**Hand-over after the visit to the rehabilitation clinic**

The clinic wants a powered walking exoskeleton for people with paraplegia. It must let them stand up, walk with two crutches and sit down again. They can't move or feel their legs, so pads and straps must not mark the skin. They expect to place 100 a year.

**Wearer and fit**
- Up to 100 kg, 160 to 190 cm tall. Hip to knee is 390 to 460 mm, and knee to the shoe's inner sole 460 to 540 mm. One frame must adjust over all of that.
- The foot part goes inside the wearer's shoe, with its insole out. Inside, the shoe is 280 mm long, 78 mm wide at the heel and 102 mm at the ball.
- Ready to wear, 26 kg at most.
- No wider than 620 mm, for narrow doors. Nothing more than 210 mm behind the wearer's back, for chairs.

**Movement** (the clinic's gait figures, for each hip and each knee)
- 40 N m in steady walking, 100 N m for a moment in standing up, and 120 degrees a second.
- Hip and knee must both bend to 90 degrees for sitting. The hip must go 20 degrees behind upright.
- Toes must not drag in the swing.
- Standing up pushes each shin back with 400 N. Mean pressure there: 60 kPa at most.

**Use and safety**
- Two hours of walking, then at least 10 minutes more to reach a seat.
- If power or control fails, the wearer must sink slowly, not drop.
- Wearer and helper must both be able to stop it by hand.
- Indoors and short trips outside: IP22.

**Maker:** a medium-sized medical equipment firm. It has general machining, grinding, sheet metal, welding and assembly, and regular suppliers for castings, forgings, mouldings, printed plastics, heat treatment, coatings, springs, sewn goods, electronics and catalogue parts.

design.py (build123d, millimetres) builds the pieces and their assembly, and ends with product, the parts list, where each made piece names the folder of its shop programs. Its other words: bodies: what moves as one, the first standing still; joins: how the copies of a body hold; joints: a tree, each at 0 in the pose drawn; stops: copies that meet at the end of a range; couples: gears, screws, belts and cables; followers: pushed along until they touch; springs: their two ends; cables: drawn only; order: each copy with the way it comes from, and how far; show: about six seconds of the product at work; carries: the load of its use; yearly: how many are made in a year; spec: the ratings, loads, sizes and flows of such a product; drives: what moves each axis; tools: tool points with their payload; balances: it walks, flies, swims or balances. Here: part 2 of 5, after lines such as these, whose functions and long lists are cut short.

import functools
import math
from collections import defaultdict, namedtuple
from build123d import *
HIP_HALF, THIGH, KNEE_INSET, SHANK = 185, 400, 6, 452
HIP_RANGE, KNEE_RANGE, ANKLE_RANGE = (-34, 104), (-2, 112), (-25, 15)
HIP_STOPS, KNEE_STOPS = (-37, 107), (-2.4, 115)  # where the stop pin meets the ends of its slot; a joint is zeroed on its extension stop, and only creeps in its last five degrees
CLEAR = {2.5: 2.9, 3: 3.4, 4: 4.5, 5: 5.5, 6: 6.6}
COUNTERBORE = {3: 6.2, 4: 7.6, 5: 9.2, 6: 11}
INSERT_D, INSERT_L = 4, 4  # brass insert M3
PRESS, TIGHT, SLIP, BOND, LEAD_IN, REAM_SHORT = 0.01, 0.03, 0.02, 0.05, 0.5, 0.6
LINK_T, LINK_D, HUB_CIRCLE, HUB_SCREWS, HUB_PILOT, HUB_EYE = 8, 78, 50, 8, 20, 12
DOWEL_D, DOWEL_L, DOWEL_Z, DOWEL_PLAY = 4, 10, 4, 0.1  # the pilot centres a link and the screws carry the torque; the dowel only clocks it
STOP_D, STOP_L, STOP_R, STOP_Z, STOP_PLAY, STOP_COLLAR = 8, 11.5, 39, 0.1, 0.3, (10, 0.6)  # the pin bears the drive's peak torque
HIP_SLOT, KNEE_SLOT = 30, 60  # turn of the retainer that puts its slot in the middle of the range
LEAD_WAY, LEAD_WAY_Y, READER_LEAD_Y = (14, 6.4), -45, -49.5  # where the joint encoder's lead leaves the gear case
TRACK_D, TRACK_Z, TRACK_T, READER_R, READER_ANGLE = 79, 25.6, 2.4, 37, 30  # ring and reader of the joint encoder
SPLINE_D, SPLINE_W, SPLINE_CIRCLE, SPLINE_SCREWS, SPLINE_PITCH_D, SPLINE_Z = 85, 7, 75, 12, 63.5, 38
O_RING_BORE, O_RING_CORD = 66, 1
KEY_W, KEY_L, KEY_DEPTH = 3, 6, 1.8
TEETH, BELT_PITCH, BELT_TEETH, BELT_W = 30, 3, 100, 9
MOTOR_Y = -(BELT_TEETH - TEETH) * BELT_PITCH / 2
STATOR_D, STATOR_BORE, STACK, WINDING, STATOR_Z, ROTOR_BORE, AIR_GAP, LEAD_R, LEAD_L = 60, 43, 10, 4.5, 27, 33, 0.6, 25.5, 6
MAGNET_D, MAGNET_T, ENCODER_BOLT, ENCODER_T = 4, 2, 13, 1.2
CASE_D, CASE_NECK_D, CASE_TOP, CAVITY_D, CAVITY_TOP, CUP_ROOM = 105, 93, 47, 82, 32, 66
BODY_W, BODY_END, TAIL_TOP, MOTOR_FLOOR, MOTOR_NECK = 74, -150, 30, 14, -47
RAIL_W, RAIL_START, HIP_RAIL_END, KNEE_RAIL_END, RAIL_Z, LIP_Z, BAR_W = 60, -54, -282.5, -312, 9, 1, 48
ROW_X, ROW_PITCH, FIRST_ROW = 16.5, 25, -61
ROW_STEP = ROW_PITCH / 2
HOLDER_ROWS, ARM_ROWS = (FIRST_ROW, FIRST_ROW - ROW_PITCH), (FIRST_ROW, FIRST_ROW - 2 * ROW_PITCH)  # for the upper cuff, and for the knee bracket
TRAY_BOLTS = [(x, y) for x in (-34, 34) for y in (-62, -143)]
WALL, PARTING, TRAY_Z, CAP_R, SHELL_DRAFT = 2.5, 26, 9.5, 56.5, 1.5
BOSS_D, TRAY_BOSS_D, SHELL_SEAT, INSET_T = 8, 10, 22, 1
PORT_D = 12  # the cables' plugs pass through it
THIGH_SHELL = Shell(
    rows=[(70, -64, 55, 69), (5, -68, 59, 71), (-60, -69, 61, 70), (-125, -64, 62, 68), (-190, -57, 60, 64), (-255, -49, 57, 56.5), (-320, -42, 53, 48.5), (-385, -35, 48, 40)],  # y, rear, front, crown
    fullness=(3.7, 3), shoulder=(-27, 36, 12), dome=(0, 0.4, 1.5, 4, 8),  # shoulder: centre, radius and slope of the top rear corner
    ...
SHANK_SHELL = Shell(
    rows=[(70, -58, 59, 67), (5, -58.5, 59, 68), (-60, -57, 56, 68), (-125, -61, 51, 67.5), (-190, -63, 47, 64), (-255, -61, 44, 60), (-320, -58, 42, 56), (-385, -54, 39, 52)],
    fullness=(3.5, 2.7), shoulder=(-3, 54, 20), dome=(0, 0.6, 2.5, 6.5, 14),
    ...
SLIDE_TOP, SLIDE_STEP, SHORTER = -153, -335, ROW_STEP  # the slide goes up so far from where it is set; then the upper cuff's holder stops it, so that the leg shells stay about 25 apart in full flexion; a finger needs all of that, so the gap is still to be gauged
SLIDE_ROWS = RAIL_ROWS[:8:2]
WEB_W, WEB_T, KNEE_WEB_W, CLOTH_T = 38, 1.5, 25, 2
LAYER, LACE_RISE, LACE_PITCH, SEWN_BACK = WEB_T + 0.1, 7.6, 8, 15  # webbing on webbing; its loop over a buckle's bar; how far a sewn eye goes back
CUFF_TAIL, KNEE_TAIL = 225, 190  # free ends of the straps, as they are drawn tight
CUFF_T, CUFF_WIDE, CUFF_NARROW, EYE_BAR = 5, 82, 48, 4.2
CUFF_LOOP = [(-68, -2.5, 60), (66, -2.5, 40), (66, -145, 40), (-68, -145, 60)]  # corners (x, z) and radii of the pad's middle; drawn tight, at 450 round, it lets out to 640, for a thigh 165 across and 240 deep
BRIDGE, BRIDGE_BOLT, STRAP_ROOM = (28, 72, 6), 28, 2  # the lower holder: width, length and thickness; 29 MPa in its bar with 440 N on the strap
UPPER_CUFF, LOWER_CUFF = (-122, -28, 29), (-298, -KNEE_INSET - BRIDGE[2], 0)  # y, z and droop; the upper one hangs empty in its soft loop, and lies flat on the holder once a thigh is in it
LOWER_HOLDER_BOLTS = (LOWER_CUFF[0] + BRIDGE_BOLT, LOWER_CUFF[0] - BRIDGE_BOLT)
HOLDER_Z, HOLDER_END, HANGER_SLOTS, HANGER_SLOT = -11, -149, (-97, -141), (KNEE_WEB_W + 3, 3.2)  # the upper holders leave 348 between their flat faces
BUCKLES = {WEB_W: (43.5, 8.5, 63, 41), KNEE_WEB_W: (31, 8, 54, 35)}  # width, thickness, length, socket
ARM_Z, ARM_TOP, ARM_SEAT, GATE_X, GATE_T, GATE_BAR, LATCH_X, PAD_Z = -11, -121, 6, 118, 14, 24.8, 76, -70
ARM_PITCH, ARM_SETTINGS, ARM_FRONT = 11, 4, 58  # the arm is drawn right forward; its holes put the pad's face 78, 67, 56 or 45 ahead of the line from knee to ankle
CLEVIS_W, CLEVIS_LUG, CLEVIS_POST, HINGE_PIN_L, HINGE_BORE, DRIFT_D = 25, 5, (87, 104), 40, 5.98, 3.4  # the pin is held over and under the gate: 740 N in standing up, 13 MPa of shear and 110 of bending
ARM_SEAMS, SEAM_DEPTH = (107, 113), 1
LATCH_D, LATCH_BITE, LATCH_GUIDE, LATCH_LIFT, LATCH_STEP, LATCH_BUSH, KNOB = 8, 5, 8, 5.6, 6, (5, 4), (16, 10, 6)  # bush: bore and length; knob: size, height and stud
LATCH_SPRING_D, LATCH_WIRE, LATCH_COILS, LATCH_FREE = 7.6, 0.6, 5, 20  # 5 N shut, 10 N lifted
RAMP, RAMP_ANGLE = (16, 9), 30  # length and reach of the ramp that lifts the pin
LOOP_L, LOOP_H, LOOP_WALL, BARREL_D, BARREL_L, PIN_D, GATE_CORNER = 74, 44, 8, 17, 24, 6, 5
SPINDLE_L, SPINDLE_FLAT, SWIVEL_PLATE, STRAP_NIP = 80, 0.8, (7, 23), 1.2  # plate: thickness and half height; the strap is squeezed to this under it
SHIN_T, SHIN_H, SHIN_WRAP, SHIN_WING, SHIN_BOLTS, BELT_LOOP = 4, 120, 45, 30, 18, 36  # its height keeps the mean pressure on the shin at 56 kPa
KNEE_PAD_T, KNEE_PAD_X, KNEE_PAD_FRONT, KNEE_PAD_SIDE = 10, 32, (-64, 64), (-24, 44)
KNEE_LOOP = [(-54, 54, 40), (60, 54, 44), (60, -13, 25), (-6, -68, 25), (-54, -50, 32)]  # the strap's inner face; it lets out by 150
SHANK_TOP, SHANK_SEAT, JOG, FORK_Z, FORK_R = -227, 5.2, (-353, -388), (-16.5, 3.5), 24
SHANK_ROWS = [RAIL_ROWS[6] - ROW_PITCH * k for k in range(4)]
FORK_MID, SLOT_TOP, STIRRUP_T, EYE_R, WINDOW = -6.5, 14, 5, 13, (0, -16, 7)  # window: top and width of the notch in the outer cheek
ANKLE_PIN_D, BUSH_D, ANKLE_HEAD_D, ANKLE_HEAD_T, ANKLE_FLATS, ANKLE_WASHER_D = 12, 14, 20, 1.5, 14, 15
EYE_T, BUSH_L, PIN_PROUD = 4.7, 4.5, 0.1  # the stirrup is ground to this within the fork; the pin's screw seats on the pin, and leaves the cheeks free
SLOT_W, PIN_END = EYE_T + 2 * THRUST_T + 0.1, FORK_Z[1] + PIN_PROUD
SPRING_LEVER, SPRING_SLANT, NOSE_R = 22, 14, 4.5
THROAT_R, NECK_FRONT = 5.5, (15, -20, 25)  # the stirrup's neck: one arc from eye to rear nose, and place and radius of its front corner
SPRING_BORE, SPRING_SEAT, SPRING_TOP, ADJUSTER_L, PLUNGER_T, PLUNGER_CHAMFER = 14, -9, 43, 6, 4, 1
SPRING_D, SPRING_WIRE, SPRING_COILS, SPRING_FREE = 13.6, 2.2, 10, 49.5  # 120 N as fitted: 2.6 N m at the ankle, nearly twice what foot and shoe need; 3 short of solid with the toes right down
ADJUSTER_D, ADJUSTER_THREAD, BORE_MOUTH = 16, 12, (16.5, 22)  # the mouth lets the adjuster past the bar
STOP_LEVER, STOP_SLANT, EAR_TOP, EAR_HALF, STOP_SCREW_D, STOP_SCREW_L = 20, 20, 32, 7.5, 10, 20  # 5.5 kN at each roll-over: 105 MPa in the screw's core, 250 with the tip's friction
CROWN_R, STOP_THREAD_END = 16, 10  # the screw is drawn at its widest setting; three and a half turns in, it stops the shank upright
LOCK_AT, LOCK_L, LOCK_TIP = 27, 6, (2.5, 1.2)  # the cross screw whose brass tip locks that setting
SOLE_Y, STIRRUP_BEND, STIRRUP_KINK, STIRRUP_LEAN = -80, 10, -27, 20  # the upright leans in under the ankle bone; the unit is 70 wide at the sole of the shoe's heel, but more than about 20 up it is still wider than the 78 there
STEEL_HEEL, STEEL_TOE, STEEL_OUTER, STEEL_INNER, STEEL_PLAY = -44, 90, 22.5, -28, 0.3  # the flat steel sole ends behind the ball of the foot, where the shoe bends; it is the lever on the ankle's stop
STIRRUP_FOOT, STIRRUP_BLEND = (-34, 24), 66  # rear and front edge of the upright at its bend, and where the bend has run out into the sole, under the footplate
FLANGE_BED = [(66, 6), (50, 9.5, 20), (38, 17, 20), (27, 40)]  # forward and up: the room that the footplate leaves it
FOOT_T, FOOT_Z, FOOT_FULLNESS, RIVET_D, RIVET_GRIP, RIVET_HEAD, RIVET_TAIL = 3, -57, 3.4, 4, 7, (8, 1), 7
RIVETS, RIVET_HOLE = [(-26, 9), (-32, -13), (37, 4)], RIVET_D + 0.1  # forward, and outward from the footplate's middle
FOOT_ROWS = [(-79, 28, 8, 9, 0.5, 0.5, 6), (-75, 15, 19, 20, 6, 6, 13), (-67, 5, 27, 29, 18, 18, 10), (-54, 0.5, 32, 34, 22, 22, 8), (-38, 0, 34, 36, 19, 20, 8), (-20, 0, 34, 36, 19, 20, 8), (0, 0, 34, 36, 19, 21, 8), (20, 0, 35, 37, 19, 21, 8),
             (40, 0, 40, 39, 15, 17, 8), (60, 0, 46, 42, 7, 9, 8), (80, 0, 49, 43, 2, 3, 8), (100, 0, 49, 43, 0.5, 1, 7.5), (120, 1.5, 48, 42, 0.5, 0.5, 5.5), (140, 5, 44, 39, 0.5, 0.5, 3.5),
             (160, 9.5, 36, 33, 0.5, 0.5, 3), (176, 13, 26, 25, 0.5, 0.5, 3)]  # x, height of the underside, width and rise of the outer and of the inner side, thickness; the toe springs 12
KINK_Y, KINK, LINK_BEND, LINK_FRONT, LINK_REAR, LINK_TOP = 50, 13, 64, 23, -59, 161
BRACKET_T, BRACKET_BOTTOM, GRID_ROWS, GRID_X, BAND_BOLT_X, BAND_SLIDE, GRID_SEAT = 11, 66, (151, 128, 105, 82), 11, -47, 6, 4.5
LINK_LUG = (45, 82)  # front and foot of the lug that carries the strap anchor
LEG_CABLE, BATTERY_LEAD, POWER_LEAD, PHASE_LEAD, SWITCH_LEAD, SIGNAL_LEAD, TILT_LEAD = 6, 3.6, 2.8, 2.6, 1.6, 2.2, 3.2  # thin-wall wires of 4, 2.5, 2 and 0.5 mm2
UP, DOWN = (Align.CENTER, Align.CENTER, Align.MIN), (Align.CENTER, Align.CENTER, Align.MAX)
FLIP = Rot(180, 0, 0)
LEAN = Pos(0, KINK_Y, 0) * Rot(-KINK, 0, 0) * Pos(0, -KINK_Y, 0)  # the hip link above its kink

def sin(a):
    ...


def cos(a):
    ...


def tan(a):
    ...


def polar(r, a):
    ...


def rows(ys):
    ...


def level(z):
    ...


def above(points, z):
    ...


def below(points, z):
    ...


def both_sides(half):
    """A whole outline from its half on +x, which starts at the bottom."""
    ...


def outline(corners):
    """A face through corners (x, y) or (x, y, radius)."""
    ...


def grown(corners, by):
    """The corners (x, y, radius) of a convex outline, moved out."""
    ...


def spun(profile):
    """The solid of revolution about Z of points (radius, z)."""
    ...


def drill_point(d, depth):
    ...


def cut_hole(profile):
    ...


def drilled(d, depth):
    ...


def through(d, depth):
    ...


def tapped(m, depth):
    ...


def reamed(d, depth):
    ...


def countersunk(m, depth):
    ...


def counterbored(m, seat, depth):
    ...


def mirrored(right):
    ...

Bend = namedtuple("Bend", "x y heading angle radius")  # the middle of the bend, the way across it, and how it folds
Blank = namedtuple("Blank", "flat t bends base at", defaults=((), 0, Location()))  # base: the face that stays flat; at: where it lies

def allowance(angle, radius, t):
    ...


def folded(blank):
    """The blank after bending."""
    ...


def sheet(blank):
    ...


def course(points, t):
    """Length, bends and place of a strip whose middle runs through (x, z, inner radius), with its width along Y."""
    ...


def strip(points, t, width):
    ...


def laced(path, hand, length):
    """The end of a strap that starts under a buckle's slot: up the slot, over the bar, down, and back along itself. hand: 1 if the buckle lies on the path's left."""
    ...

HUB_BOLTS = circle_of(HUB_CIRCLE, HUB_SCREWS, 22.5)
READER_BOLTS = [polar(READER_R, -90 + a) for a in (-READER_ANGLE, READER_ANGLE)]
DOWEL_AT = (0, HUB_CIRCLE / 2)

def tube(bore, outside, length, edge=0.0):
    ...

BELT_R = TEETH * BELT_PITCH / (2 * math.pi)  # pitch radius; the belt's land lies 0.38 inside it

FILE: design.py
def make_stop_pin():
    """Its collar sets how far it is pressed into the link."""
    r, collar, seat_z = STOP_D / 2, STOP_COLLAR[0] / 2, LINK_T - STOP_Z
    with BuildPart() as pin:
        add(spun([(0, 0), (r - 0.3, 0), (r, 0.3), (r, seat_z), (collar, seat_z), (collar, seat_z + STOP_COLLAR[1]), (r, seat_z + STOP_COLLAR[1]), (r, STOP_L - 0.2), (r - 0.2, STOP_L), (0, STOP_L)]))
    return pin.part


def make_belt():
    with BuildPart() as belt:  # its teeth are round and run all the way; they are drawn square, on the straight runs only
        with BuildSketch():
            with Locations((0, MOTOR_Y / 2)):
                SlotCenterToCenter(-MOTOR_Y, 2 * (BELT_R + 0.8), rotation=90)
                SlotCenterToCenter(-MOTOR_Y, 2 * (BELT_R - 0.38), rotation=90, mode=Mode.SUBTRACT)
            with Locations([(x * (BELT_R - 0.7), -BELT_PITCH * k) for x in (-1, 1) for k in range(2, round(-MOTOR_Y / BELT_PITCH) - 1)]):
                Rectangle(1.6, 1.6)
        extrude(amount=BELT_W)
    return belt.part


def make_lead_seal():
    """Sealant, cast round the joint encoder's lead, keeps the grease in the gear case."""
    with BuildPart() as seal:
        with BuildSketch(level(CAVITY_TOP)):
            with Locations((0, LEAD_WAY_Y)):
                SlotOverall(*LEAD_WAY, rotation=90)
            with Locations((0, READER_LEAD_Y)):
                Circle(SIGNAL_LEAD / 2, mode=Mode.SUBTRACT)
        extrude(amount=SPLINE_Z - CAVITY_TOP)
    return seal.part


def make_o_ring():
    with BuildPart() as ring:
        Torus((O_RING_BORE + O_RING_CORD) / 2, O_RING_CORD / 2)
    return ring.part


def make_key():
    with BuildPart() as key:
        with BuildSketch():
            SlotOverall(KEY_L - SLIP, KEY_W)
        extrude(amount=KEY_W)
    return key.part


def make_stator():
    """Stack, potted end windings and the three leads."""
    outer, inner = STATOR_D / 2 - 1.8, STATOR_BORE / 2 + 1.3
    with BuildPart() as stator:
        add(spun([(STATOR_BORE / 2, 0), (inner, 0), (inner, 1 - WINDING), (inner + 1, -WINDING), (outer - 1, -WINDING), (outer, 1 - WINDING), (outer, 0), (STATOR_D / 2, 0), (STATOR_D / 2, STACK),
                  (outer, STACK), (outer, STACK + WINDING - 1), (outer - 1, STACK + WINDING), (inner + 1, STACK + WINDING), (inner, STACK + WINDING - 1), (inner, STACK), (STATOR_BORE / 2, STACK)]))
        with Locations((0, 0, STACK / 2)):
            with PolarLocations(STATOR_BORE / 2, 18):
                Box(2.4, 1.2, STACK, mode=Mode.SUBTRACT)
        with Locations(above(MOTOR_LEADS, STACK + WINDING)):
            Cylinder(PHASE_LEAD / 2, LEAD_L, align=UP)
    return stator.part


MOTOR_LEADS = [polar(LEAD_R, -90 + a) for a in (-18, 0, 18)]


def make_rotor():
    outer = STATOR_BORE / 2 - AIR_GAP
    with BuildPart() as rotor:
        with BuildSketch(level(-2)):
            Circle(outer)
            Circle(ROTOR_BORE / 2, mode=Mode.SUBTRACT)
            with PolarLocations(outer, 20):  # between the magnets
                Rectangle(4, 0.5, mode=Mode.SUBTRACT)
        extrude(amount=STACK + 4)
    return rotor.part


def make_motor_encoder():
    with BuildPart() as board:
        with BuildSketch():
            RectangleRounded(2 * ENCODER_BOLT + 6, 16, 2)
            with Locations((-ENCODER_BOLT, 0), (ENCODER_BOLT, 0)):
                Circle(CLEAR[2.5] / 2, mode=Mode.SUBTRACT)
        extrude(amount=-ENCODER_T)
        Box(5, 5, 0.7, align=UP)
    return board.part


def make_joint_reader():
    with BuildPart() as reader:
        with BuildSketch():
            SlotArc(Edge.make_circle(READER_R, start_angle=-90 - READER_ANGLE, end_angle=-90 + READER_ANGLE), 6.4)
            with Locations(READER_BOLTS):
                Circle(CLEAR[2.5] / 2, mode=Mode.SUBTRACT)
        extrude(amount=-1)
        with Locations((0, -READER_R + 0.5, -1)):
            Box(10, 4, CAVITY_TOP - 1 - TRACK_Z - TRACK_T - 0.3, align=DOWN)
    return reader.part


# ================================================================ leg shells

def crown(shell, wall):
    """The cover's body, through its rows; with a wall, the room inside."""
    sections = []
    for y, rear, front, top in shell.rows:
        middle, half, foot = (rear + front) / 2, (front - rear) / 2 - wall, PARTING - bool(wall)
        high, points = top - wall - foot, []
        for a in (0, 6, 20, 45, 70, 90, 110, 135, 160, 174, 180):
            power = 2 / shell.fullness[a < 90]
            rise = abs(sin(a)) ** power if 0 < a < 180 else 0
            points.append(Vector(middle + (half - 2 * tan(SHELL_DRAFT) * high * rise) * math.copysign(round(abs(cos(a)), 9) ** power, cos(a)), y, foot + high * rise))
        lean = 2 * tan(SHELL_DRAFT)
        sections.append(Wire([Edge.make_spline(points, [Vector(-lean, 0, 1), Vector(-lean, 0, -1)]), Edge.make_line(points[-1], points[0])]))
    return Solid.make_loft(sections)


def trough(shell, wall):
    """The tray's body, under the same rows."""
    sections = []
    for y, rear, front, _ in shell.rows:
        flat, lip, top = BODY_W / 2 + 3, PARTING - 3, PARTING + bool(wall)
        sides = [[(side * (edge - wall), top), (side * (edge - wall - 0.2), lip + 0.5 * wall), (side * (min(flat, edge - 7) - 0.4 * wall), TRAY_Z + wall)] for side, edge in ((-1, -rear), (1, front))]
        sections.append(Wire.make_polygon([(x, y, z) for x, z in sides[0] + sides[1][::-1]]))
    return Solid.make_loft(sections)


def shell_plan(shell, z, top, end):
    """The outline that closes a shell's ends at height z: round about the joint, straight at the far end, each drawn in by so much."""
    (x, r, slope), (middle, slant), (heel, radius) = shell.shoulder, shell.end, shell.heel
    y, reach = CAP_R - top, 110
    front, rear = y * tan(35), x - (r - top) * tan(45 - slope / 2)
    low = lambda at: middle + end / cos(slant) - at * tan(slant)
    return outline([(reach, low(reach)), (reach, y - (reach - front) / tan(20)), (front, y, y), (rear, y, r - top), (-reach, y - (reach + rear) / tan(slope)),
                    (-reach, low(-reach) + 75), (heel, low(heel), radius)]).outer_wire().moved(Pos(Z=z))


def cap(shell, wall):
    steps = [*shell.dome, 2 * shell.dome[-1] - shell.dome[-2]]
    pitch = 12
    slopes = [(steps[k + 1] - steps[max(k - 1, 0)]) / pitch / 2 for k in range(len(shell.dome))]
    heights = [PARTING - 2 + pitch * k for k in range(len(shell.dome))]
    return Solid.make_loft([shell_plan(shell, z, d + tan(SHELL_DRAFT) * (z - PARTING) + wall * math.hypot(1, s), 0.06 * (z - PARTING) + wall) for z, d, s in zip(heights, shell.dome, slopes)])


def scoop_floor(shell):
    x, y, z, fall, tilt = shell.floor
    return Pos(x, y, z) * Rot(tilt, -fall, 0)


def scoop(shell, wall):
    """The facet that is taken off the cover's rear shoulder."""
    x, y, _, fall, _ = shell.floor
    corners = [((a - x) / cos(fall), b - y, 12) for a, b in shell.crease]
    return Solid.make_loft([outline(grown(corners, 0.4 * wall + rise)).outer_wire().moved(scoop_floor(shell) * Pos(Z=rise - wall)) for rise in (0, 25)], ruled=True)


def post(x, y, d, z0, z1):
    """A boss with draft, d across at its free end z0."""
    return spun([(0, z0), (d / 2, z0), (d / 2 + abs(z1 - z0) * tan(0.7), z1), (0, z1)]).moved(Pos(x, y))


def core_pin(x, y, z0, z1):
    """The hole of a boss: plain for its insert, then with draft."""
    r, neck = INSERT_D / 2, z0 + INSERT_L + 0.5
    return spun([(0, z0 - 0.5), (r, z0 - 0.5), (r, neck), (r - (z1 - neck) * tan(0.8), z1), (0, z1)]).moved(Pos(x, y))


def cover_bodies(shell):
    """The cover's outside, and the room inside it."""
    with BuildPart() as outside:
        add(crown(shell, 0))
        add(cap(shell, 0), mode=Mode.INTERSECT)
        add(scoop(shell, 0), mode=Mode.SUBTRACT)
    with BuildPart() as room:
        add(crown(shell, WALL))
        add(cap(shell, WALL), mode=Mode.INTERSECT)
        add(scoop(shell, WALL), mode=Mode.SUBTRACT)
        add([post(x, y, BOSS_D, PARTING, 75) - core_pin(x, y, PARTING, 76) for x, y in shell.bosses], mode=Mode.SUBTRACT)
    return outside.part, room.part


def port(spot, bearing, rise=0):
    """Z points out of a cable's hole."""
    return Pos(spot) * Rot(0, 0, bearing) * Rot(0, 90 - rise, 0)


def cover(shell):
    outside, room = cover_bodies(shell)
    with BuildPart() as part:
        add(outside)
        add(room, mode=Mode.SUBTRACT)
        with Locations([port(*p) * Pos(Z=4) for p in shell.ports]):
            through(PORT_D, 11)
    return part.part


def tray_bodies(shell):
    """The tray's outside, the room inside it, and what is cut through both."""
    ends = [Solid.make_loft([shell_plan(shell, z, wall + tan(1) * (PARTING - z), wall + tan(1) * (PARTING - z)) for z in (TRAY_Z - 1, PARTING + 2)], ruled=True) for wall in (0, WALL)]
    with BuildPart() as outside:
        add(trough(shell, 0))
        add(ends[0], mode=Mode.INTERSECT)
    with BuildPart() as room:
        add(trough(shell, WALL))
        add(ends[1], mode=Mode.INTERSECT)
        add([post(x, y, TRAY_BOSS_D, PARTING, TRAY_Z) for x, y in shell.bosses], mode=Mode.SUBTRACT)
    with BuildPart() as openings:
        with Locations((0, 0, TRAY_Z - 1)):  # for the gear case and the rail
            Cone(CASE_D / 2 + 0.7, CASE_D / 2 + 0.3, PARTING - TRAY_Z + 1.3, align=UP)
        with BuildSketch(level(TRAY_Z - 1)):
            with Locations((0, shell.rail / 2)):
                RectangleRounded(RAIL_W + 0.8, 0.8 - shell.rail, 3.4)
        extrude(amount=WALL + 1.3)
        for x, y in shell.bosses:
            head = COUNTERBORE[3] / 2
            add(spun([(0, TRAY_Z - 1), (head + 0.25, TRAY_Z - 1), (head, SHELL_SEAT), (CLEAR[3] / 2, SHELL_SEAT), (CLEAR[3] / 2, PARTING + 0.3), (0, PARTING + 0.3)]).moved(Pos(x, y)))
        with Locations(above(TRAY_BOLTS, TRAY_Z - 1)):
            Cylinder(CLEAR[3] / 2, WALL + 1.3, align=UP)
    return outside.part, room.part, openings.part


def tray(shell):
    outside, room, openings = tray_bodies(shell)
    with BuildPart() as part:
        add(outside)
        add(room, mode=Mode.SUBTRACT)
        add(openings, mode=Mode.SUBTRACT)
    return part.part


@functools.cache
def make_right_thigh_cover():
    return cover(THIGH_SHELL)


@functools.cache
def make_right_shank_cover():
    return cover(SHANK_SHELL)


@functools.cache
def make_right_thigh_tray():
    return tray(THIGH_SHELL)


@functools.cache
def make_right_shank_tray():
    return tray(SHANK_SHELL)


def make_left_thigh_cover():
    return mirrored(make_right_thigh_cover())


def make_left_shank_cover():
    return mirrored(make_right_shank_cover())


def make_left_thigh_tray():
    return mirrored(make_right_thigh_tray())


def make_left_shank_tray():
    return mirrored(make_right_shank_tray())


def thigh_inset_blank():
    return Blank(outline([(x, y, 2.5) for x, y in THIGH_SHELL.inset]), INSET_T)


def make_thigh_inset():
    return sheet(thigh_inset_blank())


def shank_inset_blank():
    return Blank(outline([(x, y, 3.5) for x, y in SHANK_SHELL.inset]), INSET_T)


def make_shank_inset():
    return sheet(shank_inset_blank())


# ================================================================ thigh slide and cuffs

def stop_pin_at(slot, stops, way):
    """Where a link carries its stop pin, so that the retainer's slot ends the range; way: how the lower link turns in flexion."""
    return polar(STOP_R, 90 + way * (sum(stops) / 2 - slot))


HIP_STOP_AT, KNEE_STOP_AT = stop_pin_at(HIP_SLOT, HIP_STOPS, 1), stop_pin_at(KNEE_SLOT, KNEE_STOPS, -1)
KNEE = Pos(0, -THIGH, -KNEE_INSET)


def hub_holes(stop_at):
    """What a link has where it is screwed to an output hub."""
    with Locations((0, 0, LINK_T)):
        through(HUB_PILOT, LINK_T)
    with Locations(below(HUB_BOLTS, 0)):
        countersunk(5, LINK_T)
    with Locations(above([DOWEL_AT], LINK_T)):
        drilled(DOWEL_D + DOWEL_PLAY, LINK_T - DOWEL_Z + 0.8)
    with Locations(above([stop_at], LINK_T)):  # reamed right through, for the stop pin
        through(STOP_D - TIGHT, LINK_T)


@functools.cache
def make_right_thigh_slide():
    """Drawn about the knee. Its rows of holes and the rail's set the thigh from 387.5 to 487.5, in steps of 12.5; two rows take the screws."""
    top, half, thick = THIGH + SLIDE_TOP, BAR_W / 2, RAIL_Z + KNEE_INSET
    with BuildPart() as slide:
        with BuildSketch() as plan:
            add(outline(both_sides([(half, 0), (half, top, 5)])))
            Circle(LINK_D / 2)
            fillet([v for v in plan.vertices() if abs(abs(v.X) - half) < 0.01 and 0 < v.Y < LINK_D / 2], 30)
        extrude(amount=thick)
        with Locations((0, THIGH + SLIDE_STEP, LINK_T)):
            Box(2 * LINK_D, 2 * LINK_D, thick, align=(Align.CENTER, Align.MAX, Align.MIN), mode=Mode.SUBTRACT)
        hub_holes(KNEE_STOP_AT)
        with Locations(below(rows(THIGH + y for y in SLIDE_ROWS), 0)):
            counterbored(5, KNEE_INSET, thick)
        with Locations(above([(0, THIGH + y) for y in LOWER_HOLDER_BOLTS], thick)):
            through(5, thick)
    return slide.part


def make_left_thigh_slide():
    return mirrored(make_right_thigh_slide())


def buckle_slots(web):
    """From the buckle's middle to the slot where the strap is laced, and to the one where it is sewn in."""
    outer = BUCKLES[web][2] / 2 - 6
    return outer - LACE_PITCH, -outer


def ring_strap(loop, side, web, tail):
    """A strap round a loop of corners, with a buckle on the side that follows that corner; and the buckle's place."""
    corners = loop[side + 1:] + loop[:side + 1]
    a, b = Vector(corners[-1][:2]), Vector(corners[0][:2])
    way = (b - a).normalized()
    out, middle = Vector(-way.Y, way.X), (a + b) / 2
    middle += way * ((corners[-1][2] * tan(way.get_angle(a - Vector(corners[-2][:2])) / 2) - corners[0][2] * tan(way.get_angle(Vector(corners[1][:2]) - b) / 2) + LACE_PITCH) / 2)
    first, last = (middle + way * slot for slot in buckle_slots(web))
    path = [(first.X, first.Y), *((x, z, r - WEB_T / 2) for x, z, r in corners), (last.X, last.Y)]
    foot = middle + out * (WEB_T / 2 + LAYER)
    return strip([*laced(path, 1, tail), *path[1:-1], *laced(path[::-1], -1, SEWN_BACK)[::-1]], WEB_T, web), Plane((foot.X, 0, foot.Y), (way.X, 0, way.Y), (out.X, 0, out.Y)).location


def cuff_strap():
    """It lies on the pad, and passes behind the bar of the holder's eye."""
    loop = grown(CUFF_LOOP, (CUFF_T + WEB_T) / 2)
    return ring_strap([(x, z + EYE_BAR * (k < 2), r) for k, (x, z, r) in enumerate(loop)], 1, WEB_W, CUFF_TAIL)


def cuff_strap_blank():
    return cuff_strap()[0]


def make_cuff_strap():
    return sheet(cuff_strap_blank())

def cuff_sleeve_blank():
    """It keeps the strap's free end. It is a flat tube, of which the outer side is drawn"""
    (x, z, r), (rear, _, wide) = grown(CUFF_LOOP, (CUFF_T + CLOTH_T) / 2 + LAYER + WEB_T)[2:]
    half = r * tan(45 / 2)
    corner, start = x - r + half, polar(half + 3, 45)
    return strip([(corner + start[0], z + start[1]), (corner, z, r - CLOTH_T / 2), (rear, z, wide - CLOTH_T / 2), (rear, z + wide + 20)], CLOTH_T, WEB_W + 6)


def make_cuff_sleeve():
    return sheet(cuff_sleeve_blank())


def cuff_pad_blank():
    """Wide at the holder, narrow where its ends meet on the inner side."""
    inner = CUFF_LOOP[2][1]
    length, bends, at = course([(9, inner), *((x, z, r - CUFF_T / 2) for x, z, r in [CUFF_LOOP[3], *CUFF_LOOP[:3]]), (11, inner)], CUFF_T)
    holder = (bends[1].x + bends[2].x) / 2 + 8
    edge = [(0, CUFF_NARROW / 2, 4), (bends[0].x, CUFF_NARROW / 2 + 2, 300), (holder - 70, CUFF_WIDE / 2, 300), (holder + 105, CUFF_WIDE / 2, 300), (length, CUFF_NARROW / 2, 4)]
    return Blank(outline([(x, -y, r) for x, y, r in edge] + edge[::-1]), CUFF_T, bends, 0, at)


def make_cuff_pad():
    return sheet(cuff_pad_blank())


def cuff_place(y, z, droop):
    return Pos(0, y, z) * Rot(-droop, 0, 0)


def make_upper_cuff_holder():
    """Its tongue lies in the rail and stops the slide at the shortest thigh, and its plate reaches over the slide. The cuff's loop goes through two slots, and lies in a groove behind them."""
    top, end, back, width = FIRST_ROW + 8, SLIDE_TOP + SHORTER + 2, -KNEE_INSET - 0.5, BAR_W - 0.3
    (high, low), (length, slot) = HANGER_SLOTS, HANGER_SLOT
    with BuildPart() as holder:
        with BuildSketch(level(HOLDER_Z)):
            add(outline(both_sides([(width / 2, HOLDER_END, 8), (width / 2, top, 5)])))
        extrude(amount=back - HOLDER_Z)
        with BuildSketch(level(back)):
            add(outline(both_sides([(width / 2, end, 3), (width / 2, top, 5)])))
        extrude(amount=RAIL_Z - back)
        with BuildSketch(level(back - STRAP_ROOM)):
            with Locations((0, high + slot)):
                RectangleRounded(length + 2, high - HOLDER_END + 10, 3.2, align=(Align.CENTER, Align.MAX))
        extrude(amount=BAR_W, mode=Mode.SUBTRACT)
        with BuildSketch(level(HOLDER_Z)):
            with Locations((0, high), (0, low)):
                SlotOverall(length, slot)
        extrude(amount=back - HOLDER_Z, mode=Mode.SUBTRACT)
        with Locations(below(rows(HOLDER_ROWS), HOLDER_Z)):
            counterbored(5, ARM_SEAT, RAIL_Z - HOLDER_Z)
    return holder.part


def cuff_loop_blank():
    """Webbing round the holder's bar and the upper cuff's strap; its ends lap by the strap's width, between strap and pad, and are box-stitched."""
    (high, low), behind, half = HANGER_SLOTS, -KNEE_INSET - 0.5 - STRAP_ROOM + WEB_T / 2, WEB_W / 2 + WEB_T
    on_cuff = lambda y, layer=0: tuple((cuff_place(*UPPER_CUFF) * Pos(0, y, EYE_BAR - WEB_T / 2 - layer * LAYER)).position)[1:]
    y, z = on_cuff(0)
    corners = [(low, z + (y - low) * tan(UPPER_CUFF[2])), (low, behind), (high, behind), (high, HOLDER_Z - 6), on_cuff(half + 1.5, 1)]
    length, bends, at = course([on_cuff(WEB_W / 2), *((y, z, WEB_T) for y, z in corners), on_cuff(-WEB_W / 2, 1)], WEB_T)
    return Blank(Face.make_rect(length, KNEE_WEB_W).moved(Pos(X=length / 2)), WEB_T, bends, 0, Rot(0, 0, 90) * at)


def make_cuff_loop():
    return sheet(cuff_loop_blank())


def make_lower_cuff_holder():
    """A bridge over the cuff's strap, on the slide; its bar lies between strap and pad."""
    width, length, t = BRIDGE
    with BuildPart() as holder:
        with BuildSketch():
            RectangleRounded(width, length, 8)
        extrude(amount=t)
        with BuildSketch(level(t - STRAP_ROOM)):
            Rectangle(2 * width, WEB_W + 1)
        extrude(amount=STRAP_ROOM, mode=Mode.SUBTRACT)
        with Locations(below([(0, -BRIDGE_BOLT), (0, BRIDGE_BOLT)], 0)):
            countersunk(5, t)
    return holder.part


def buckle(web):
    """A side-release buckle, closed, about its middle."""
    w, h, length, socket = BUCKLES[web]
    joint, (laced_slot, sewn_slot), bars = socket - length / 2, buckle_slots(web), LACE_RISE - WEB_T - LAYER
    with BuildPart() as part:
        with BuildSketch():
            RectangleRounded(length, w, 4)
            with Locations([(joint - 0.45 * socket, side * 0.64 * w) for side in (-1, 1)]):  # bays where the fingers press the prongs
                Circle(0.3 * w, mode=Mode.SUBTRACT)
            with Locations((sewn_slot, 0), (laced_slot, 0), (laced_slot + LACE_PITCH, 0)):
                Rectangle(4, web + 1, mode=Mode.SUBTRACT)
        extrude(amount=h)
        with BuildSketch(Plane.XZ):
            add(outline(both_sides([(length / 2, 0), (length / 2, 0.7 * h), (length / 5, h)])))
        extrude(amount=w, both=True, mode=Mode.INTERSECT)
        with BuildSketch(level(h / 2)):  # the socket's round nose
            with Locations((-length / 8, 0)):
                Ellipse(-sewn_slot - length / 8 - 3, 0.34 * w)
        extrude(amount=h / 2)
        with BuildSketch(level(1.7)):  # the prongs
            with Locations((joint - 0.45 * socket, 0)):
                Ellipse(0.27 * socket, w / 2)
        extrude(amount=h - 3.4)
        with Locations((laced_slot + LACE_PITCH / 2, 0, bars), (sewn_slot - LACE_PITCH / 2, 0, bars)):  # the bars lie low, under the webbing
            Box(LACE_PITCH, web + 1, h, align=UP, mode=Mode.SUBTRACT)
        with Locations((joint, 0, h)):  # the joint between socket and plug
            Box(0.6, w, 2.4, mode=Mode.SUBTRACT)
    return part.part


# ================================================================ knee bracket

HINGE_AT, LATCH_AT = (GATE_X, (ARM_Z + LIP_Z) / 2), (LATCH_X, (ARM_Z + LIP_Z) / 2)  # x, z
ARM_FOOT, LUG_TOP = -153, ARM_TOP + CLEVIS_W + CLEVIS_LUG
POST_EDGE = Vector(CLEVIS_POST[1] - GATE_X, RAIL_Z - HINGE_AT[1])  # from the hinge; the open gate rests on it
GATE_SWING = round(90 + POST_EDGE.get_angle(Vector(1, 0)) - math.degrees(math.asin(GATE_T / 2 / POST_EDGE.length)), 1)


def upright_at(spot, y):
    """On a face that looks up the link."""
    return Pos(spot[0], y, spot[1]) * Rot(-90, 0, 0)


@functools.cache
def make_right_knee_arm():
    """A clevis for the gate, which shuts on the post; on the way the ramp lifts the latch pin, which then drops into its hole."""
    half, top, front = BAR_W / 2, FIRST_ROW + 9, GATE_X + GATE_T / 2
    (length, reach), (rear, fore) = RAMP, CLEVIS_POST
    with BuildPart() as arm:
        with BuildSketch(level(ARM_Z)):
            add(outline([(-half, top, 8), (-half, -122, 10), (20, -122, 20), (34, -136, 10), (61, -139, 8), (68, ARM_FOOT, 3), (fore, ARM_FOOT, 10), (front, -148, 5), (front, ARM_TOP, 1), (ARM_FRONT, ARM_TOP, 6), (ARM_FRONT, top, 8)]))
            add(outline([(rear, LUG_TOP - CLEVIS_LUG), (front, LUG_TOP - CLEVIS_LUG, 1), (front, LUG_TOP, 2), (rear, LUG_TOP, 2)]))
        extrude(amount=LIP_Z - ARM_Z)
        with BuildSketch(level(LIP_Z)):  # the post that carries the upper lug
            add(outline([(rear, -148, 4), (fore, -148, 4), (fore, LUG_TOP, 2), (rear, LUG_TOP, 2)]))
        extrude(amount=RAIL_Z - LIP_Z)
        with BuildSketch(Plane.YZ.offset(LATCH_X)):
            add(outline([(ARM_TOP, ARM_Z), (ARM_TOP - reach * tan(RAMP_ANGLE), ARM_Z - reach), (ARM_TOP - 12, ARM_Z - reach), (ARM_TOP - 12, ARM_Z)]))
        extrude(amount=length / 2, both=True)
        with BuildSketch(level(LIP_Z)):  # seams of the hinge's knuckle
            with Locations([(x, -135) for x in ARM_SEAMS]):
                SlotOverall(22, 2.7, rotation=90)
        extrude(amount=-SEAM_DEPTH, mode=Mode.SUBTRACT)
        with Locations(below([(k * ARM_PITCH - ROW_X, y) for y in ARM_ROWS for k in range(ARM_SETTINGS + round(2 * ROW_X / ARM_PITCH))], ARM_Z)):
            counterbored(5, ARM_SEAT, LIP_Z - ARM_Z)
        with Locations(upright_at(HINGE_AT, LUG_TOP)):  # reamed in line; the pin is driven out from below
            reamed(HINGE_BORE, HINGE_PIN_L)
            through(DRIFT_D, LUG_TOP - ARM_FOOT)
        with Locations(upright_at(LATCH_AT, ARM_TOP)):  # right through: the latch pin goes in this way, and grit falls out
            through(LATCH_D + 0.1, ARM_TOP - ARM_FOOT)
    return arm.part


def make_left_knee_arm():
    return mirrored(make_right_knee_arm())


def arm_packer_blank():
    """It fills the rail under the knee arm."""
    with BuildSketch() as flat:
        with Locations((0, sum(ARM_ROWS) / 2)):
            RectangleRounded(BAR_W - 2, ARM_ROWS[0] - ARM_ROWS[1] + 14, 5)
    return Blank(flat.sketch, RAIL_Z - LIP_Z, at=Pos(Z=LIP_Z))


def make_arm_packer():
    plate = folded(arm_packer_blank())
    with BuildPart() as packer:
        add(plate)
        with Locations(above(rows(ARM_ROWS), RAIL_Z)):
            through(CLEAR[5], RAIL_Z - LIP_Z)
    return packer.part


def make_knee_gate():
    """Drawn about the middle of its loop; it is the same either way up."""
    rear, leg = GATE_X - GATE_T / 2, LIP_Z - PAD_Z
    face = Plane.ZY.offset(-rear - GATE_T)
    with BuildPart() as gate:
        with BuildSketch(face) as front:
            SlotOverall(LOOP_L, LOOP_H)
            Rectangle(leg, GATE_BAR, align=(Align.MIN, Align.CENTER))
            fillet([v for v in front.vertices() if abs(abs(v.Y) - GATE_BAR / 2) < 0.01 and v.X < LOOP_L / 2], 10.5)
            SlotOverall(LOOP_L - 2 * LOOP_WALL, LOOP_H - 2 * LOOP_WALL, mode=Mode.SUBTRACT)
            with Locations((-LOOP_L / 2, 0)):  # a flat for the spindle's head
                Rectangle(2 * SPINDLE_FLAT, LOOP_H, mode=Mode.SUBTRACT)
        extrude(amount=GATE_T)
        with BuildSketch(Plane.ZY.offset(-rear)):
            with Locations((leg - (LIP_Z - ARM_Z) / 2, 0)):
                Rectangle(LIP_Z - ARM_Z, GATE_BAR)
        extrude(amount=rear - LATCH_X + 9)
        fillet(gate.edges().filter_by(Axis.Y).group_by(Axis.Z)[-1].sort_by(Axis.X)[-1], GATE_CORNER)
        for (x, z), d in ((HINGE_AT, PIN_D + 0.1), (LATCH_AT, LATCH_D - SLIP)):
            with Locations(upright_at((x, z - PAD_Z), GATE_BAR / 2)):
                through(d, GATE_BAR)
        with Locations(Pos(GATE_X, 0, -LOOP_L / 2) * FLIP):  # for the spindle
            through(CLEAR[6], LOOP_WALL + 1)
        with Locations(Pos(GATE_X, 0, LOOP_L / 2 - LOOP_WALL - 1) * FLIP):
            tapped(6, 17.5)
    return gate.part


def make_latch_pin():
    """Drawn from the gate's underside. Its step meets the bush when the pin is clear of the arm, and its knob keeps it in the gate."""
    r, step, stem, top = (LATCH_D - 0.08) / 2, LATCH_STEP / 2, (LATCH_BUSH[0] - 0.05) / 2, GATE_BAR - LATCH_BUSH[1] - LATCH_LIFT
    with BuildPart() as pin:
        add(spun([(0, -LATCH_BITE), (r - 0.8, -LATCH_BITE), (r, 0.8 - LATCH_BITE), (r, LATCH_GUIDE), (step, LATCH_GUIDE), (step, top), (stem, top), (stem, GATE_BAR - 0.3), (stem - 0.3, GATE_BAR), (0, GATE_BAR)]))
        with Locations((0, 0, GATE_BAR)):
            tapped(3, KNOB[2] + 1)
    return pin.part


LATCH_SPRING_L = GATE_BAR - LATCH_BUSH[1] - LATCH_GUIDE


def make_latch_spring():
    return tube(LATCH_SPRING_D - 2 * LATCH_WIRE, LATCH_SPRING_D, LATCH_SPRING_L)


def make_latch_knob():
    """A waist gives the fingers a hold."""
    r, high, stud = KNOB[0] / 2, *KNOB[1:]
    with BuildPart() as knob:
        add(spun([(0, high), (r - 0.6, high), (r, high - 0.6), (r, high - 3), (r - 3.5, high - 5), (r - 3.5, 1.5), (r - 3, 0), (1.5, 0), *shank(3, stud)]))
    return knob.part


def knee_strap():
    return ring_strap(grown(KNEE_LOOP, WEB_T / 2), 2, KNEE_WEB_W, KNEE_TAIL)


def knee_strap_blank():
    return knee_strap()[0]


def make_knee_strap():
    return sheet(knee_strap_blank())


def knee_keeper_blank():
    return keeper(KNEE_WEB_W)


def make_knee_keeper():
    return sheet(knee_keeper_blank())


def knee_pad_blank(hand=1):
    """It lines the shell: tall over the shin, low at the sides and open at the calf. The left one is turned over."""
    loop = grown(KNEE_LOOP, -SHIN_T - KNEE_PAD_T / 2)
    first, last = Vector(loop[0][:2]), Vector(loop[4][:2])
    calf = (first - last).normalized()
    ends = [tuple(p)[:2] for p in (first - calf * (loop[0][2] + 11), last + calf * (loop[4][2] + 4))]
    length, bends, at = course([ends[0], *((x, z, r - KNEE_PAD_T / 2) for x, z, r in loop), ends[1]], KNEE_PAD_T)
    shin = (bends[1].x + bends[2].x) / 2 + 8
    edges = [[(0, 0.6 * side, 3), (bends[0].x, side, 60), (shin - 78, side, 45), (shin - 42, front, 30), (shin + 55, front, 30), (shin + 100, side, 60), (length, 0.6 * side, 3)] for side, front in zip(KNEE_PAD_SIDE, KNEE_PAD_FRONT)]
    return Blank(outline([(x, hand * y, r) for x, y, r in edges[0] + edges[1][::-1]]), KNEE_PAD_T, bends, 0, at)


def make_left_knee_pad():
    return sheet(knee_pad_blank(-1))


def make_right_knee_pad():
    return sheet(knee_pad_blank())


KNEE_PAD_FACE = KNEE_PAD_X + KNEE_LOOP[1][0] + STRAP_NIP
SHIN_MIDDLE = 4.3  # of the shell's flat front


def shin_bolts(x):
    """Their heads look toward the shin, and lie sunk in the shell under the whole thickness of the pad."""
    return [Pos(x, y, SHIN_MIDDLE) * Rot(0, -90, 0) for y in (-SHIN_BOLTS, SHIN_BOLTS)]


def make_shin_shell():
    """Round on the outer side and flat on the inner, as the shin is; the same either way up. The strap runs between its two pads and under its loop."""
    (front, side, r), (_, low, tight), inner = KNEE_LOOP[1], KNEE_LOOP[2], Vector(KNEE_LOOP[3][:2])
    centre, corner = Vector(front - r, side - r), Vector(front, low)
    way = (inner - corner).normalized()
    wing, out = corner + way * (tight * tan(way.get_angle(Vector(0, -1)) / 2) + SHIN_WING), Vector(-way.Y, way.X)
    ends = [centre + Vector(polar(2 * r, SHIN_WRAP)), centre, wing - out * 2 * SHIN_T, wing + out * r, corner + (r, -r)]
    with BuildPart() as shell:
        with BuildSketch(Plane.XZ):
            add(outline(KNEE_LOOP))
            add(outline(grown(KNEE_LOOP, -SHIN_T)), mode=Mode.SUBTRACT)
            add(outline([(p.X, p.Y) for p in ends]), mode=Mode.INTERSECT)
        extrude(amount=SHIN_H / 2, both=True)
        fillet([edge for edge in shell.edges() if abs(edge.length - SHIN_T) < 0.01], 14)
        with Locations([Pos(front, y, SHIN_MIDDLE) for y in (-SHIN_BOLTS, SHIN_BOLTS)]):
            Box(2 * STRAP_NIP, 2 * (SWIVEL_PLATE[1] - SHIN_BOLTS), 11)
        with Locations(Pos(centre.X, 0, centre.Y) * Rot(0, 90 - BELT_LOOP, 0) * Pos(Z=r - 1)):
            Box(7, KNEE_WEB_W + 8, 5.6, align=UP)
            with Locations((0, 0, 1)):
                Box(7, KNEE_WEB_W + 1.5, WEB_T + 0.6, align=UP, mode=Mode.SUBTRACT)
        with Locations(shin_bolts(front - SHIN_T)):
            countersunk(4, SHIN_T + STRAP_NIP)
    return shell.part


def make_pad_swivel():
    """The plate that carries the shin's shell. Its plain barrel slides on the gate's spindle, and two nuts set and lock it."""
    t, half = SWIVEL_PLATE
    with BuildPart() as swivel:
        with BuildSketch() as plan:
            add(outline([(KNEE_PAD_FACE + x, y, r) for x, y, r in [(0, -half, 1), (t, -half, 2), (t, -6, 5.2), (GATE_X - KNEE_PAD_FACE, -6, 0), (GATE_X - KNEE_PAD_FACE, 6, 0), (t, 6, 5.2), (t, half, 2), (0, half, 1)]]))
            with Locations((GATE_X, 0)):
                Circle(BARREL_D / 2)
                fillet([v for v in plan.vertices() if KNEE_PAD_FACE + t + 7 < v.X < GATE_X], 5.5)
                Circle((PIN_D + 0.1) / 2, mode=Mode.SUBTRACT)
            with Locations((GATE_X + BARREL_D / 2, 0)):  # a flat for the jaws
                Rectangle(1, BARREL_D, mode=Mode.SUBTRACT)
        extrude(amount=BARREL_L / 2, both=True)
        with Locations(shin_bolts(KNEE_PAD_FACE)):
            through(4, t)
    return swivel.part


# ================================================================ shank bar, ankle and foot

ANKLE, FOOT_Y = Pos(0, -SHANK, 0), SOLE_Y + STIRRUP_T


def ankle_lines(hand):
    """Z runs up the spring's bore, and up the stop screw."""
    return [Rot(0, 0, hand * slant) * Pos(hand * x, 0, FORK_MID) * Rot(-90, 0, 0) for slant, x in ((SPRING_SLANT, -SPRING_LEVER), (-STOP_SLANT, STOP_LEVER))]


SPRING_LINE, STOP_LINE = ankle_lines(1)
REAR_NOSE = (SPRING_LINE * Pos(Z=SPRING_SEAT - NOSE_R)).position
CROWN_AT = Rot(0, 0, -ANKLE_RANGE[1] / 2) * STOP_LINE  # centre of the front nose's face: on the screw's axis at the middle setting, and 0.2 off it at the ends
STOP_TIP = CROWN_R + STOP_LEVER * sin(ANKLE_RANGE[1] / 2)
PLUNGER_LIFT = round((SPRING_LINE.inverse() * Rot(0, 0, ANKLE_RANGE[0]) * Pos(REAR_NOSE)).position.Z + NOSE_R - SPRING_SEAT, 1)
SPRING_DEPTH = round(SPRING_TOP - SPRING_SEAT - (PLUNGER_CHAMFER + 0.1) / tan(59), 2)  # the plunger's chamfer rests in the drill's cone
LIGHTENING = [([(-18, 103), (16, 103), (16, 85), (6, 85)], 3), ([(-17, 83), (15, 68), (15, 59), (-17, 72)], -3), ([(-13, 57), (13, 52), (13, 37), (-13, 42)], -6)]  # corners from the pin, and floor


def flat_of(place):
    return place.position.X, place.position.Y


@functools.cache
def make_right_shank_bar():
    """Drawn about the ankle. Its holes and the rail's rows set the shank from 432 to 569.5 to the sole, in steps of 12.5."""
    half, top, jog = BAR_W / 2, SHANK + SHANK_TOP, [SHANK + y for y in JOG]
    rear = [flat_of(SPRING_LINE * Pos(x, 0, z)) for x, z in ((-10.2, SPRING_TOP), (-9.5, -5))]
    front = [flat_of(STOP_LINE * Pos(x, 0, z)) for x, z in ((EAR_HALF - 1, 2), (EAR_HALF, EAR_TOP), (-EAR_HALF - 1, EAR_TOP))]  # the ear
    with BuildPart() as bar:
        with BuildSketch(level(FORK_Z[0])):
            add(outline([(-half, top, 4), (-half, rear[0][1] + (-half - rear[0][0]) * tan(SPRING_SLANT), 3.2), (*rear[0], 1), (*rear[1], 20), (-14, -FORK_R, 20), (14, -FORK_R, 20), (*front[0], 20), (*front[1], 1),
                         (*front[2], 3.2), (half, front[2][1] + (half - front[2][0]) / tan(STOP_SLANT), 10), (half, top, 4)]))
        extrude(amount=RAIL_Z - FORK_Z[0])
        with BuildSketch(Plane.YZ):  # seen from the front: the step inward
            add(outline([(top + 1, LIP_Z), (top + 1, RAIL_Z), (jog[0] - 8, RAIL_Z), (jog[1], FORK_Z[1], 12), (-FORK_R - 1, FORK_Z[1]), (-FORK_R - 1, FORK_Z[0]), (jog[1], FORK_Z[0]), (jog[0], LIP_Z, 12)]))
        extrude(amount=BAR_W, both=True, mode=Mode.INTERSECT)
        for corners, floor in LIGHTENING:
            with BuildSketch(level(floor)):
                add(outline([(x, y, 2.7) for x, y in corners]))
            extrude(amount=20, mode=Mode.SUBTRACT)
        with Locations((0, SLOT_TOP, FORK_MID)):  # the fork
            Box(2 * BAR_W, BAR_W, SLOT_W, align=(Align.CENTER, Align.MAX, Align.CENTER), mode=Mode.SUBTRACT)
        with BuildSketch(level(FORK_MID)):
            with Locations(WINDOW[:2]):
                RectangleRounded(WINDOW[2], FORK_R, 2.7, align=(Align.CENTER, Align.MAX))
        extrude(amount=FORK_R, mode=Mode.SUBTRACT)
        with Locations((0, 0, FORK_Z[1])):
            through(ANKLE_PIN_D + PRESS, FORK_Z[1] - FORK_Z[0])
        with Locations(below(rows(SHANK + y for y in SHANK_ROWS), LIP_Z)):
            counterbored(5, SHANK_SEAT, RAIL_Z - LIP_Z)
        with Locations(below([(0, SHANK + y - ROW_STEP) for y in SHANK_ROWS[:2]], LIP_Z)):
            through(8.5, RAIL_Z - LIP_Z)
        with Locations(SPRING_LINE * Pos(Z=SPRING_TOP)):
            with Locations((0, 0, BORE_MOUTH[1])):
                drilled(*BORE_MOUTH)
            cut_hole([(ADJUSTER_D / 2, 0), (ADJUSTER_D / 2, -ADJUSTER_THREAD), (SPRING_BORE / 2, -ADJUSTER_THREAD), *drill_point(SPRING_BORE, SPRING_DEPTH)])
        with Locations(STOP_LINE * Pos(Z=EAR_TOP)):
            tapped(STOP_SCREW_D, EAR_TOP - STOP_THREAD_END)  # it runs on into the cheeks, which steady the tip
        with Locations(above([flat_of(STOP_LINE * Pos(Z=LOCK_AT))], FORK_Z[1])):
            through(4, FORK_Z[1] - FORK_MID)
    return bar.part


def make_left_shank_bar():
    return mirrored(make_right_shank_bar())


def ankle_pin_blank():
    inner = FORK_Z[0]
    r, head = (ANKLE_PIN_D - SLIP) / 2, ANKLE_HEAD_D / 2
    with BuildPart() as pin:
        add(spun([(0, inner - ANKLE_HEAD_T), (head - LEAD_IN, inner - ANKLE_HEAD_T), (head, inner - ANKLE_HEAD_T + LEAD_IN), (head, inner), (r, inner), (r, PIN_END - LEAD_IN), (r - LEAD_IN, PIN_END), (0, PIN_END)]))
        with Locations((0, 0, PIN_END)):
            tapped(5, 10)
    return pin.part


def make_ankle_pin():
    """Two flats on its head take a spanner."""
    blank = ankle_pin_blank()
    with BuildPart() as pin:
        add(blank)
        Box(ANKLE_FLATS, 2 * ANKLE_HEAD_D, BAR_W, mode=Mode.INTERSECT)
    return pin.part


def make_lock_screw():
    (d, length), r = LOCK_TIP, 2
    with BuildPart() as screw:  # drawn from its tip
        add(spun([(0, 0), (d / 2, 0), (d / 2, length), (r, length), (r, LOCK_L), (0, LOCK_L)]))
        socket(2, LOCK_L, 2.5)
    return screw.part


def make_plunger():
    """Its stem meets the adjuster when the toes are right down."""
    r, stem, top = SPRING_BORE / 2 - 0.1, SPRING_D / 2 - SPRING_WIRE - 0.6, SPRING_TOP - ADJUSTER_L - SPRING_SEAT - PLUNGER_LIFT
    with BuildPart() as plunger:
        add(spun([(0, 0), (r - PLUNGER_CHAMFER, 0), (r, PLUNGER_CHAMFER), (r, PLUNGER_T), (stem + LEAD_IN, PLUNGER_T), (stem, PLUNGER_T + LEAD_IN), (stem, top - LEAD_IN), (stem - LEAD_IN, top), (0, top)]))
    return plunger.part


SPRING_L = SPRING_TOP - ADJUSTER_L - SPRING_SEAT - PLUNGER_T


def make_ankle_spring():
    return tube(SPRING_D - 2 * SPRING_WIRE, SPRING_D, SPRING_L)


def steel_sole():
    """Corners (x, z, radius) from the footplate's middle, from the heel round the inner side to the toe's outer corner."""
    return [(STEEL_HEEL, 12, 10), (STEEL_HEEL, -18, 10), (-10, STEEL_INNER, 40), (50, STEEL_INNER, 40), (STEEL_TOE, -18, 10), (STEEL_TOE, STEEL_OUTER, 10)]


def stirrup_blank(hand=1):
    """Its rear nose meets the plunger, and its crowned front one the stop screw."""
    inner, drop, turns = FORK_MID - STIRRUP_T / 2, STIRRUP_KINK - FOOT_Y, (STIRRUP_LEAN, 90 - STIRRUP_LEAN)
    (first, second), (a, b) = (STIRRUP_BEND * tan(turn / 2) for turn in turns), (allowance(turn, STIRRUP_BEND, STIRRUP_T) for turn in turns)
    kink = STIRRUP_KINK + first
    knee = kink - a - drop / cos(STIRRUP_LEAN) + first + second
    along = lambda z: knee - b - (inner - drop * tan(STIRRUP_LEAN) - second - FOOT_Z - z)  # a place on the sole, in the flat
    (cx, cy), (rear, front) = flat_of(CROWN_AT), STIRRUP_FOOT
    back = Vector(cx, cy).normalized().rotate(Axis.Z, math.degrees(math.acos((EYE_R - CROWN_R) / STOP_LEVER)))  # across the line that joins eye and crown
    nose = [flat_of(CROWN_AT * Pos(x, 0, z)) for x, z in ((5, 2), (6, CROWN_R + 2), (-STOP_LEVER, CROWN_R + 2))]
    span, waist, to_eye, to_nose = Vector(REAR_NOSE.X, REAR_NOSE.Y), Vector(-19, kink - a - 4), EYE_R + THROAT_R, NOSE_R + THROAT_R
    flank = span + (waist - span).normalized().rotate(Axis.Z, -math.degrees(math.acos(NOSE_R / (waist - span).length))) * NOSE_R  # where the rear edge leaves the nose
    throat = span.normalized().rotate(Axis.Z, -math.degrees(math.acos((span.length ** 2 + to_eye ** 2 - to_nose ** 2) / (2 * span.length * to_eye)))) * to_eye
    with BuildSketch() as crown_face:
        add(outline([(hand * x, y) for x, y in (*nose, (0, -10))]))
        with Locations((hand * cx, cy)):
            Circle(CROWN_R, mode=Mode.INTERSECT)
        add(outline([(hand * x, y) for x, y in ((0, 0), (cx, cy), (cx + CROWN_R * back.X, cy + CROWN_R * back.Y), (EYE_R * back.X, EYE_R * back.Y))]))
    with BuildSketch() as flat:
        add(outline([(hand * x, *rest) for x, *rest in [(flank.X, flank.Y), (waist.X, waist.Y, 10), (rear, knee + 3, 10), (rear, along(STEEL_OUTER - 4), 5), *((x, along(z), r) for x, z, r in steel_sole()),
                                                          (STIRRUP_BLEND, along(STEEL_OUTER), 30), (front, knee + 3, 55), NECK_FRONT, nose[0], (0, 0), (throat.X, throat.Y), (span.X, span.Y)]]))
        with Locations((hand * throat.X, throat.Y)):
            Circle(THROAT_R, mode=Mode.SUBTRACT)
        add(crown_face.sketch)
        with Locations((hand * REAR_NOSE.X, REAR_NOSE.Y)):
            Circle(NOSE_R)
        Circle(EYE_R)
    bends = [Bend(0, kink - a / 2, -90, -turns[0], STIRRUP_BEND), Bend(0, knee - b / 2, -90, -turns[1], STIRRUP_BEND)]
    return Blank(flat.sketch, STIRRUP_T, bends, at=Pos(Z=inner))


def rivet_places(y, hand=1):
    return [upright_at((hand * x, FOOT_Z + z), y) for x, z in RIVETS]


def stirrup(hand):
    plate = folded(stirrup_blank(hand))
    with BuildPart() as part:
        add(plate)
        with Locations([(0, 0, FORK_MID + side * (EYE_T + STIRRUP_T) / 2) for side in (-1, 1)]):  # both faces are ground after the quench
            Box(2 * BAR_W, 2 * FORK_R, STIRRUP_T, mode=Mode.SUBTRACT)
        with Locations((0, 0, FORK_MID + STIRRUP_T / 2)):
            through(BUSH_D, STIRRUP_T)  # H7, ground after the quench
        with Locations([spot * FLIP for spot in rivet_places(SOLE_Y, hand)]):
            cut_hole([(RIVET_TAIL / 2, 0), (RIVET_HOLE / 2, (RIVET_HOLE - RIVET_TAIL) / 2), (RIVET_HOLE / 2, -STIRRUP_T), (0, -STIRRUP_T)])
    return part.part


def make_right_stirrup():
    return stirrup(1)


def make_left_stirrup():
    return stirrup(-1)


FOOT_PLAN = [(-90, 62), (116, 62, 60), (171, 20, 36), (171, -26, 36), (120, -56, 60), (-90, -56)]  # rounds the toe: forward, and outward from its middle

@functools.cache
def make_right_footplate():
    """It lies in the shoe in place of the insole, 8 thick with the steel let into it: heel cup, raised sides and a thin, springy toe."""
    sections = []
    for x, under, *sides, thick in FOOT_ROWS:
        skins = [], []
        for u in (-1, -0.88, -0.72, -0.5, -0.25, 0, 0.25, 0.5, 0.72, 0.88, 1):
            width, rise = sides[u < 0::2]
            slope, share = math.degrees(math.atan2(FOOT_FULLNESS * rise, width)), abs(u) ** FOOT_FULLNESS
            skins[0].append(Vector(x, SOLE_Y + under + (thick + rise - FOOT_T * cos(slope)) * share, FOOT_Z + u * width))
            skins[1].append(Vector(x, SOLE_Y + under + thick + rise * share, FOOT_Z + u * (width - FOOT_T * sin(slope))))
        sections.append(Wire([Edge.make_spline(skins[0]), Edge.make_line(skins[0][-1], skins[1][-1]), Edge.make_spline(skins[1][::-1]), Edge.make_line(skins[1][0], skins[0][0])]))
    floor = Plane((0, SOLE_Y - 1, FOOT_Z), (1, 0, 0), (0, -1, 0))
    heel = FORK_MID - STIRRUP_T / 2 - (STIRRUP_KINK - FOOT_Y) * tan(STIRRUP_LEAN) - FOOT_Z - STEEL_PLAY  # where the faces of sole and upright meet
    with BuildPart() as plate:
        add(Solid.make_loft(sections))
        with BuildSketch(floor):
            add(outline(FOOT_PLAN))
        extrude(amount=-45, mode=Mode.INTERSECT)
        with BuildSketch(floor):  # the bed of the steel sole
            add(outline(grown([(STEEL_HEEL, 34, 1), *steel_sole()[1:], (STEEL_TOE - 16, STEEL_OUTER + 3 * STEEL_PLAY, 1), (FLANGE_BED[0][0], 34, 1)], STEEL_PLAY)))
        extrude(amount=-STIRRUP_T - 1, mode=Mode.SUBTRACT)
        with BuildSketch(Plane((0, SOLE_Y, FOOT_Z))):  # and of its flange, from the side and from the front
            add(outline([(STIRRUP_FOOT[0] - 2, -1), (FLANGE_BED[0][0], -1), *FLANGE_BED, (STIRRUP_FOOT[0] - 2, FLANGE_BED[-1][1])]))
        side = extrude(amount=60, mode=Mode.PRIVATE)
        with BuildSketch(Plane((STEEL_TOE, SOLE_Y, FOOT_Z), (0, 0, 1), (-1, 0, 0))):
            add(outline([(0, -1), (60, -1), (60, 40), (heel + (40 - STIRRUP_T) * tan(STIRRUP_LEAN), 40), (heel, STIRRUP_T, STIRRUP_BEND + 3), (0, STIRRUP_T)]))
        add(side & extrude(amount=STEEL_TOE - STEEL_HEEL, mode=Mode.PRIVATE), mode=Mode.SUBTRACT)
        with Locations(rivet_places(SOLE_Y + RIVET_GRIP + 6)):
            through(RIVET_HEAD[0] + 0.8, 6)
            through(RIVET_D + 0.2, 14)
    return plate.part


def make_left_footplate():
    return mirrored(make_right_footplate())


def make_rivet():
    """As set: its flat head lies flush under the wearer's foot, and its tail is upset into the stirrup's countersink."""
    (d, h), r, tail = RIVET_HEAD, RIVET_D / 2, RIVET_TAIL / 2
    with BuildPart() as rivet:
        add(spun([(0, h), (d / 2 - 0.3, h), (d / 2, h - 0.3), (d / 2, 0), (r, 0), (r, tail - r - RIVET_GRIP), (tail, -RIVET_GRIP), (0, -RIVET_GRIP)]))
    return rivet.part


# ================================================================ pelvis

def leaning(y, z):
    """Sideways place and height, in the trunk, of a point of the hip link's upper part."""
    p = (LEAN * Pos(0, y, z)).position
    return HIP_HALF + p.Z, p.Y


def hip_link_blank(hand=1):
    a, tangent = allowance(KINK, LINK_BEND, LINK_T), LINK_BEND * tan(KINK / 2)
    top, front, foot = LINK_TOP + a - 2 * tangent, LINK_LUG[0], LINK_LUG[1] + a - 2 * tangent
    with BuildSketch() as flat:
        corners = [(*polar(LINK_D / 2, 15),), (LINK_FRONT, 64, 40), (LINK_FRONT, foot, 5), (front, foot, 5), (front, top, 5), (LINK_REAR, top, 6), (LINK_REAR, 84, 60), (*polar(LINK_D / 2, 194),)]
        add(outline([(hand * x, *rest) for x, *rest in corners]))
        Circle(LINK_D / 2)
    return Blank(flat.sketch, LINK_T, [Bend(0, KINK_Y - tangent + a / 2, 90, -KINK, LINK_BEND)])


GRID = [(x, y) for y in GRID_ROWS for x in (-GRID_X, GRID_X)]
UPRIGHT_BOLTS = [(x, y) for x, y in GRID if y in GRID_ROWS[::2]]
BAND_BOLTS = [(BAND_BOLT_X, y) for y in GRID_ROWS[:3]]
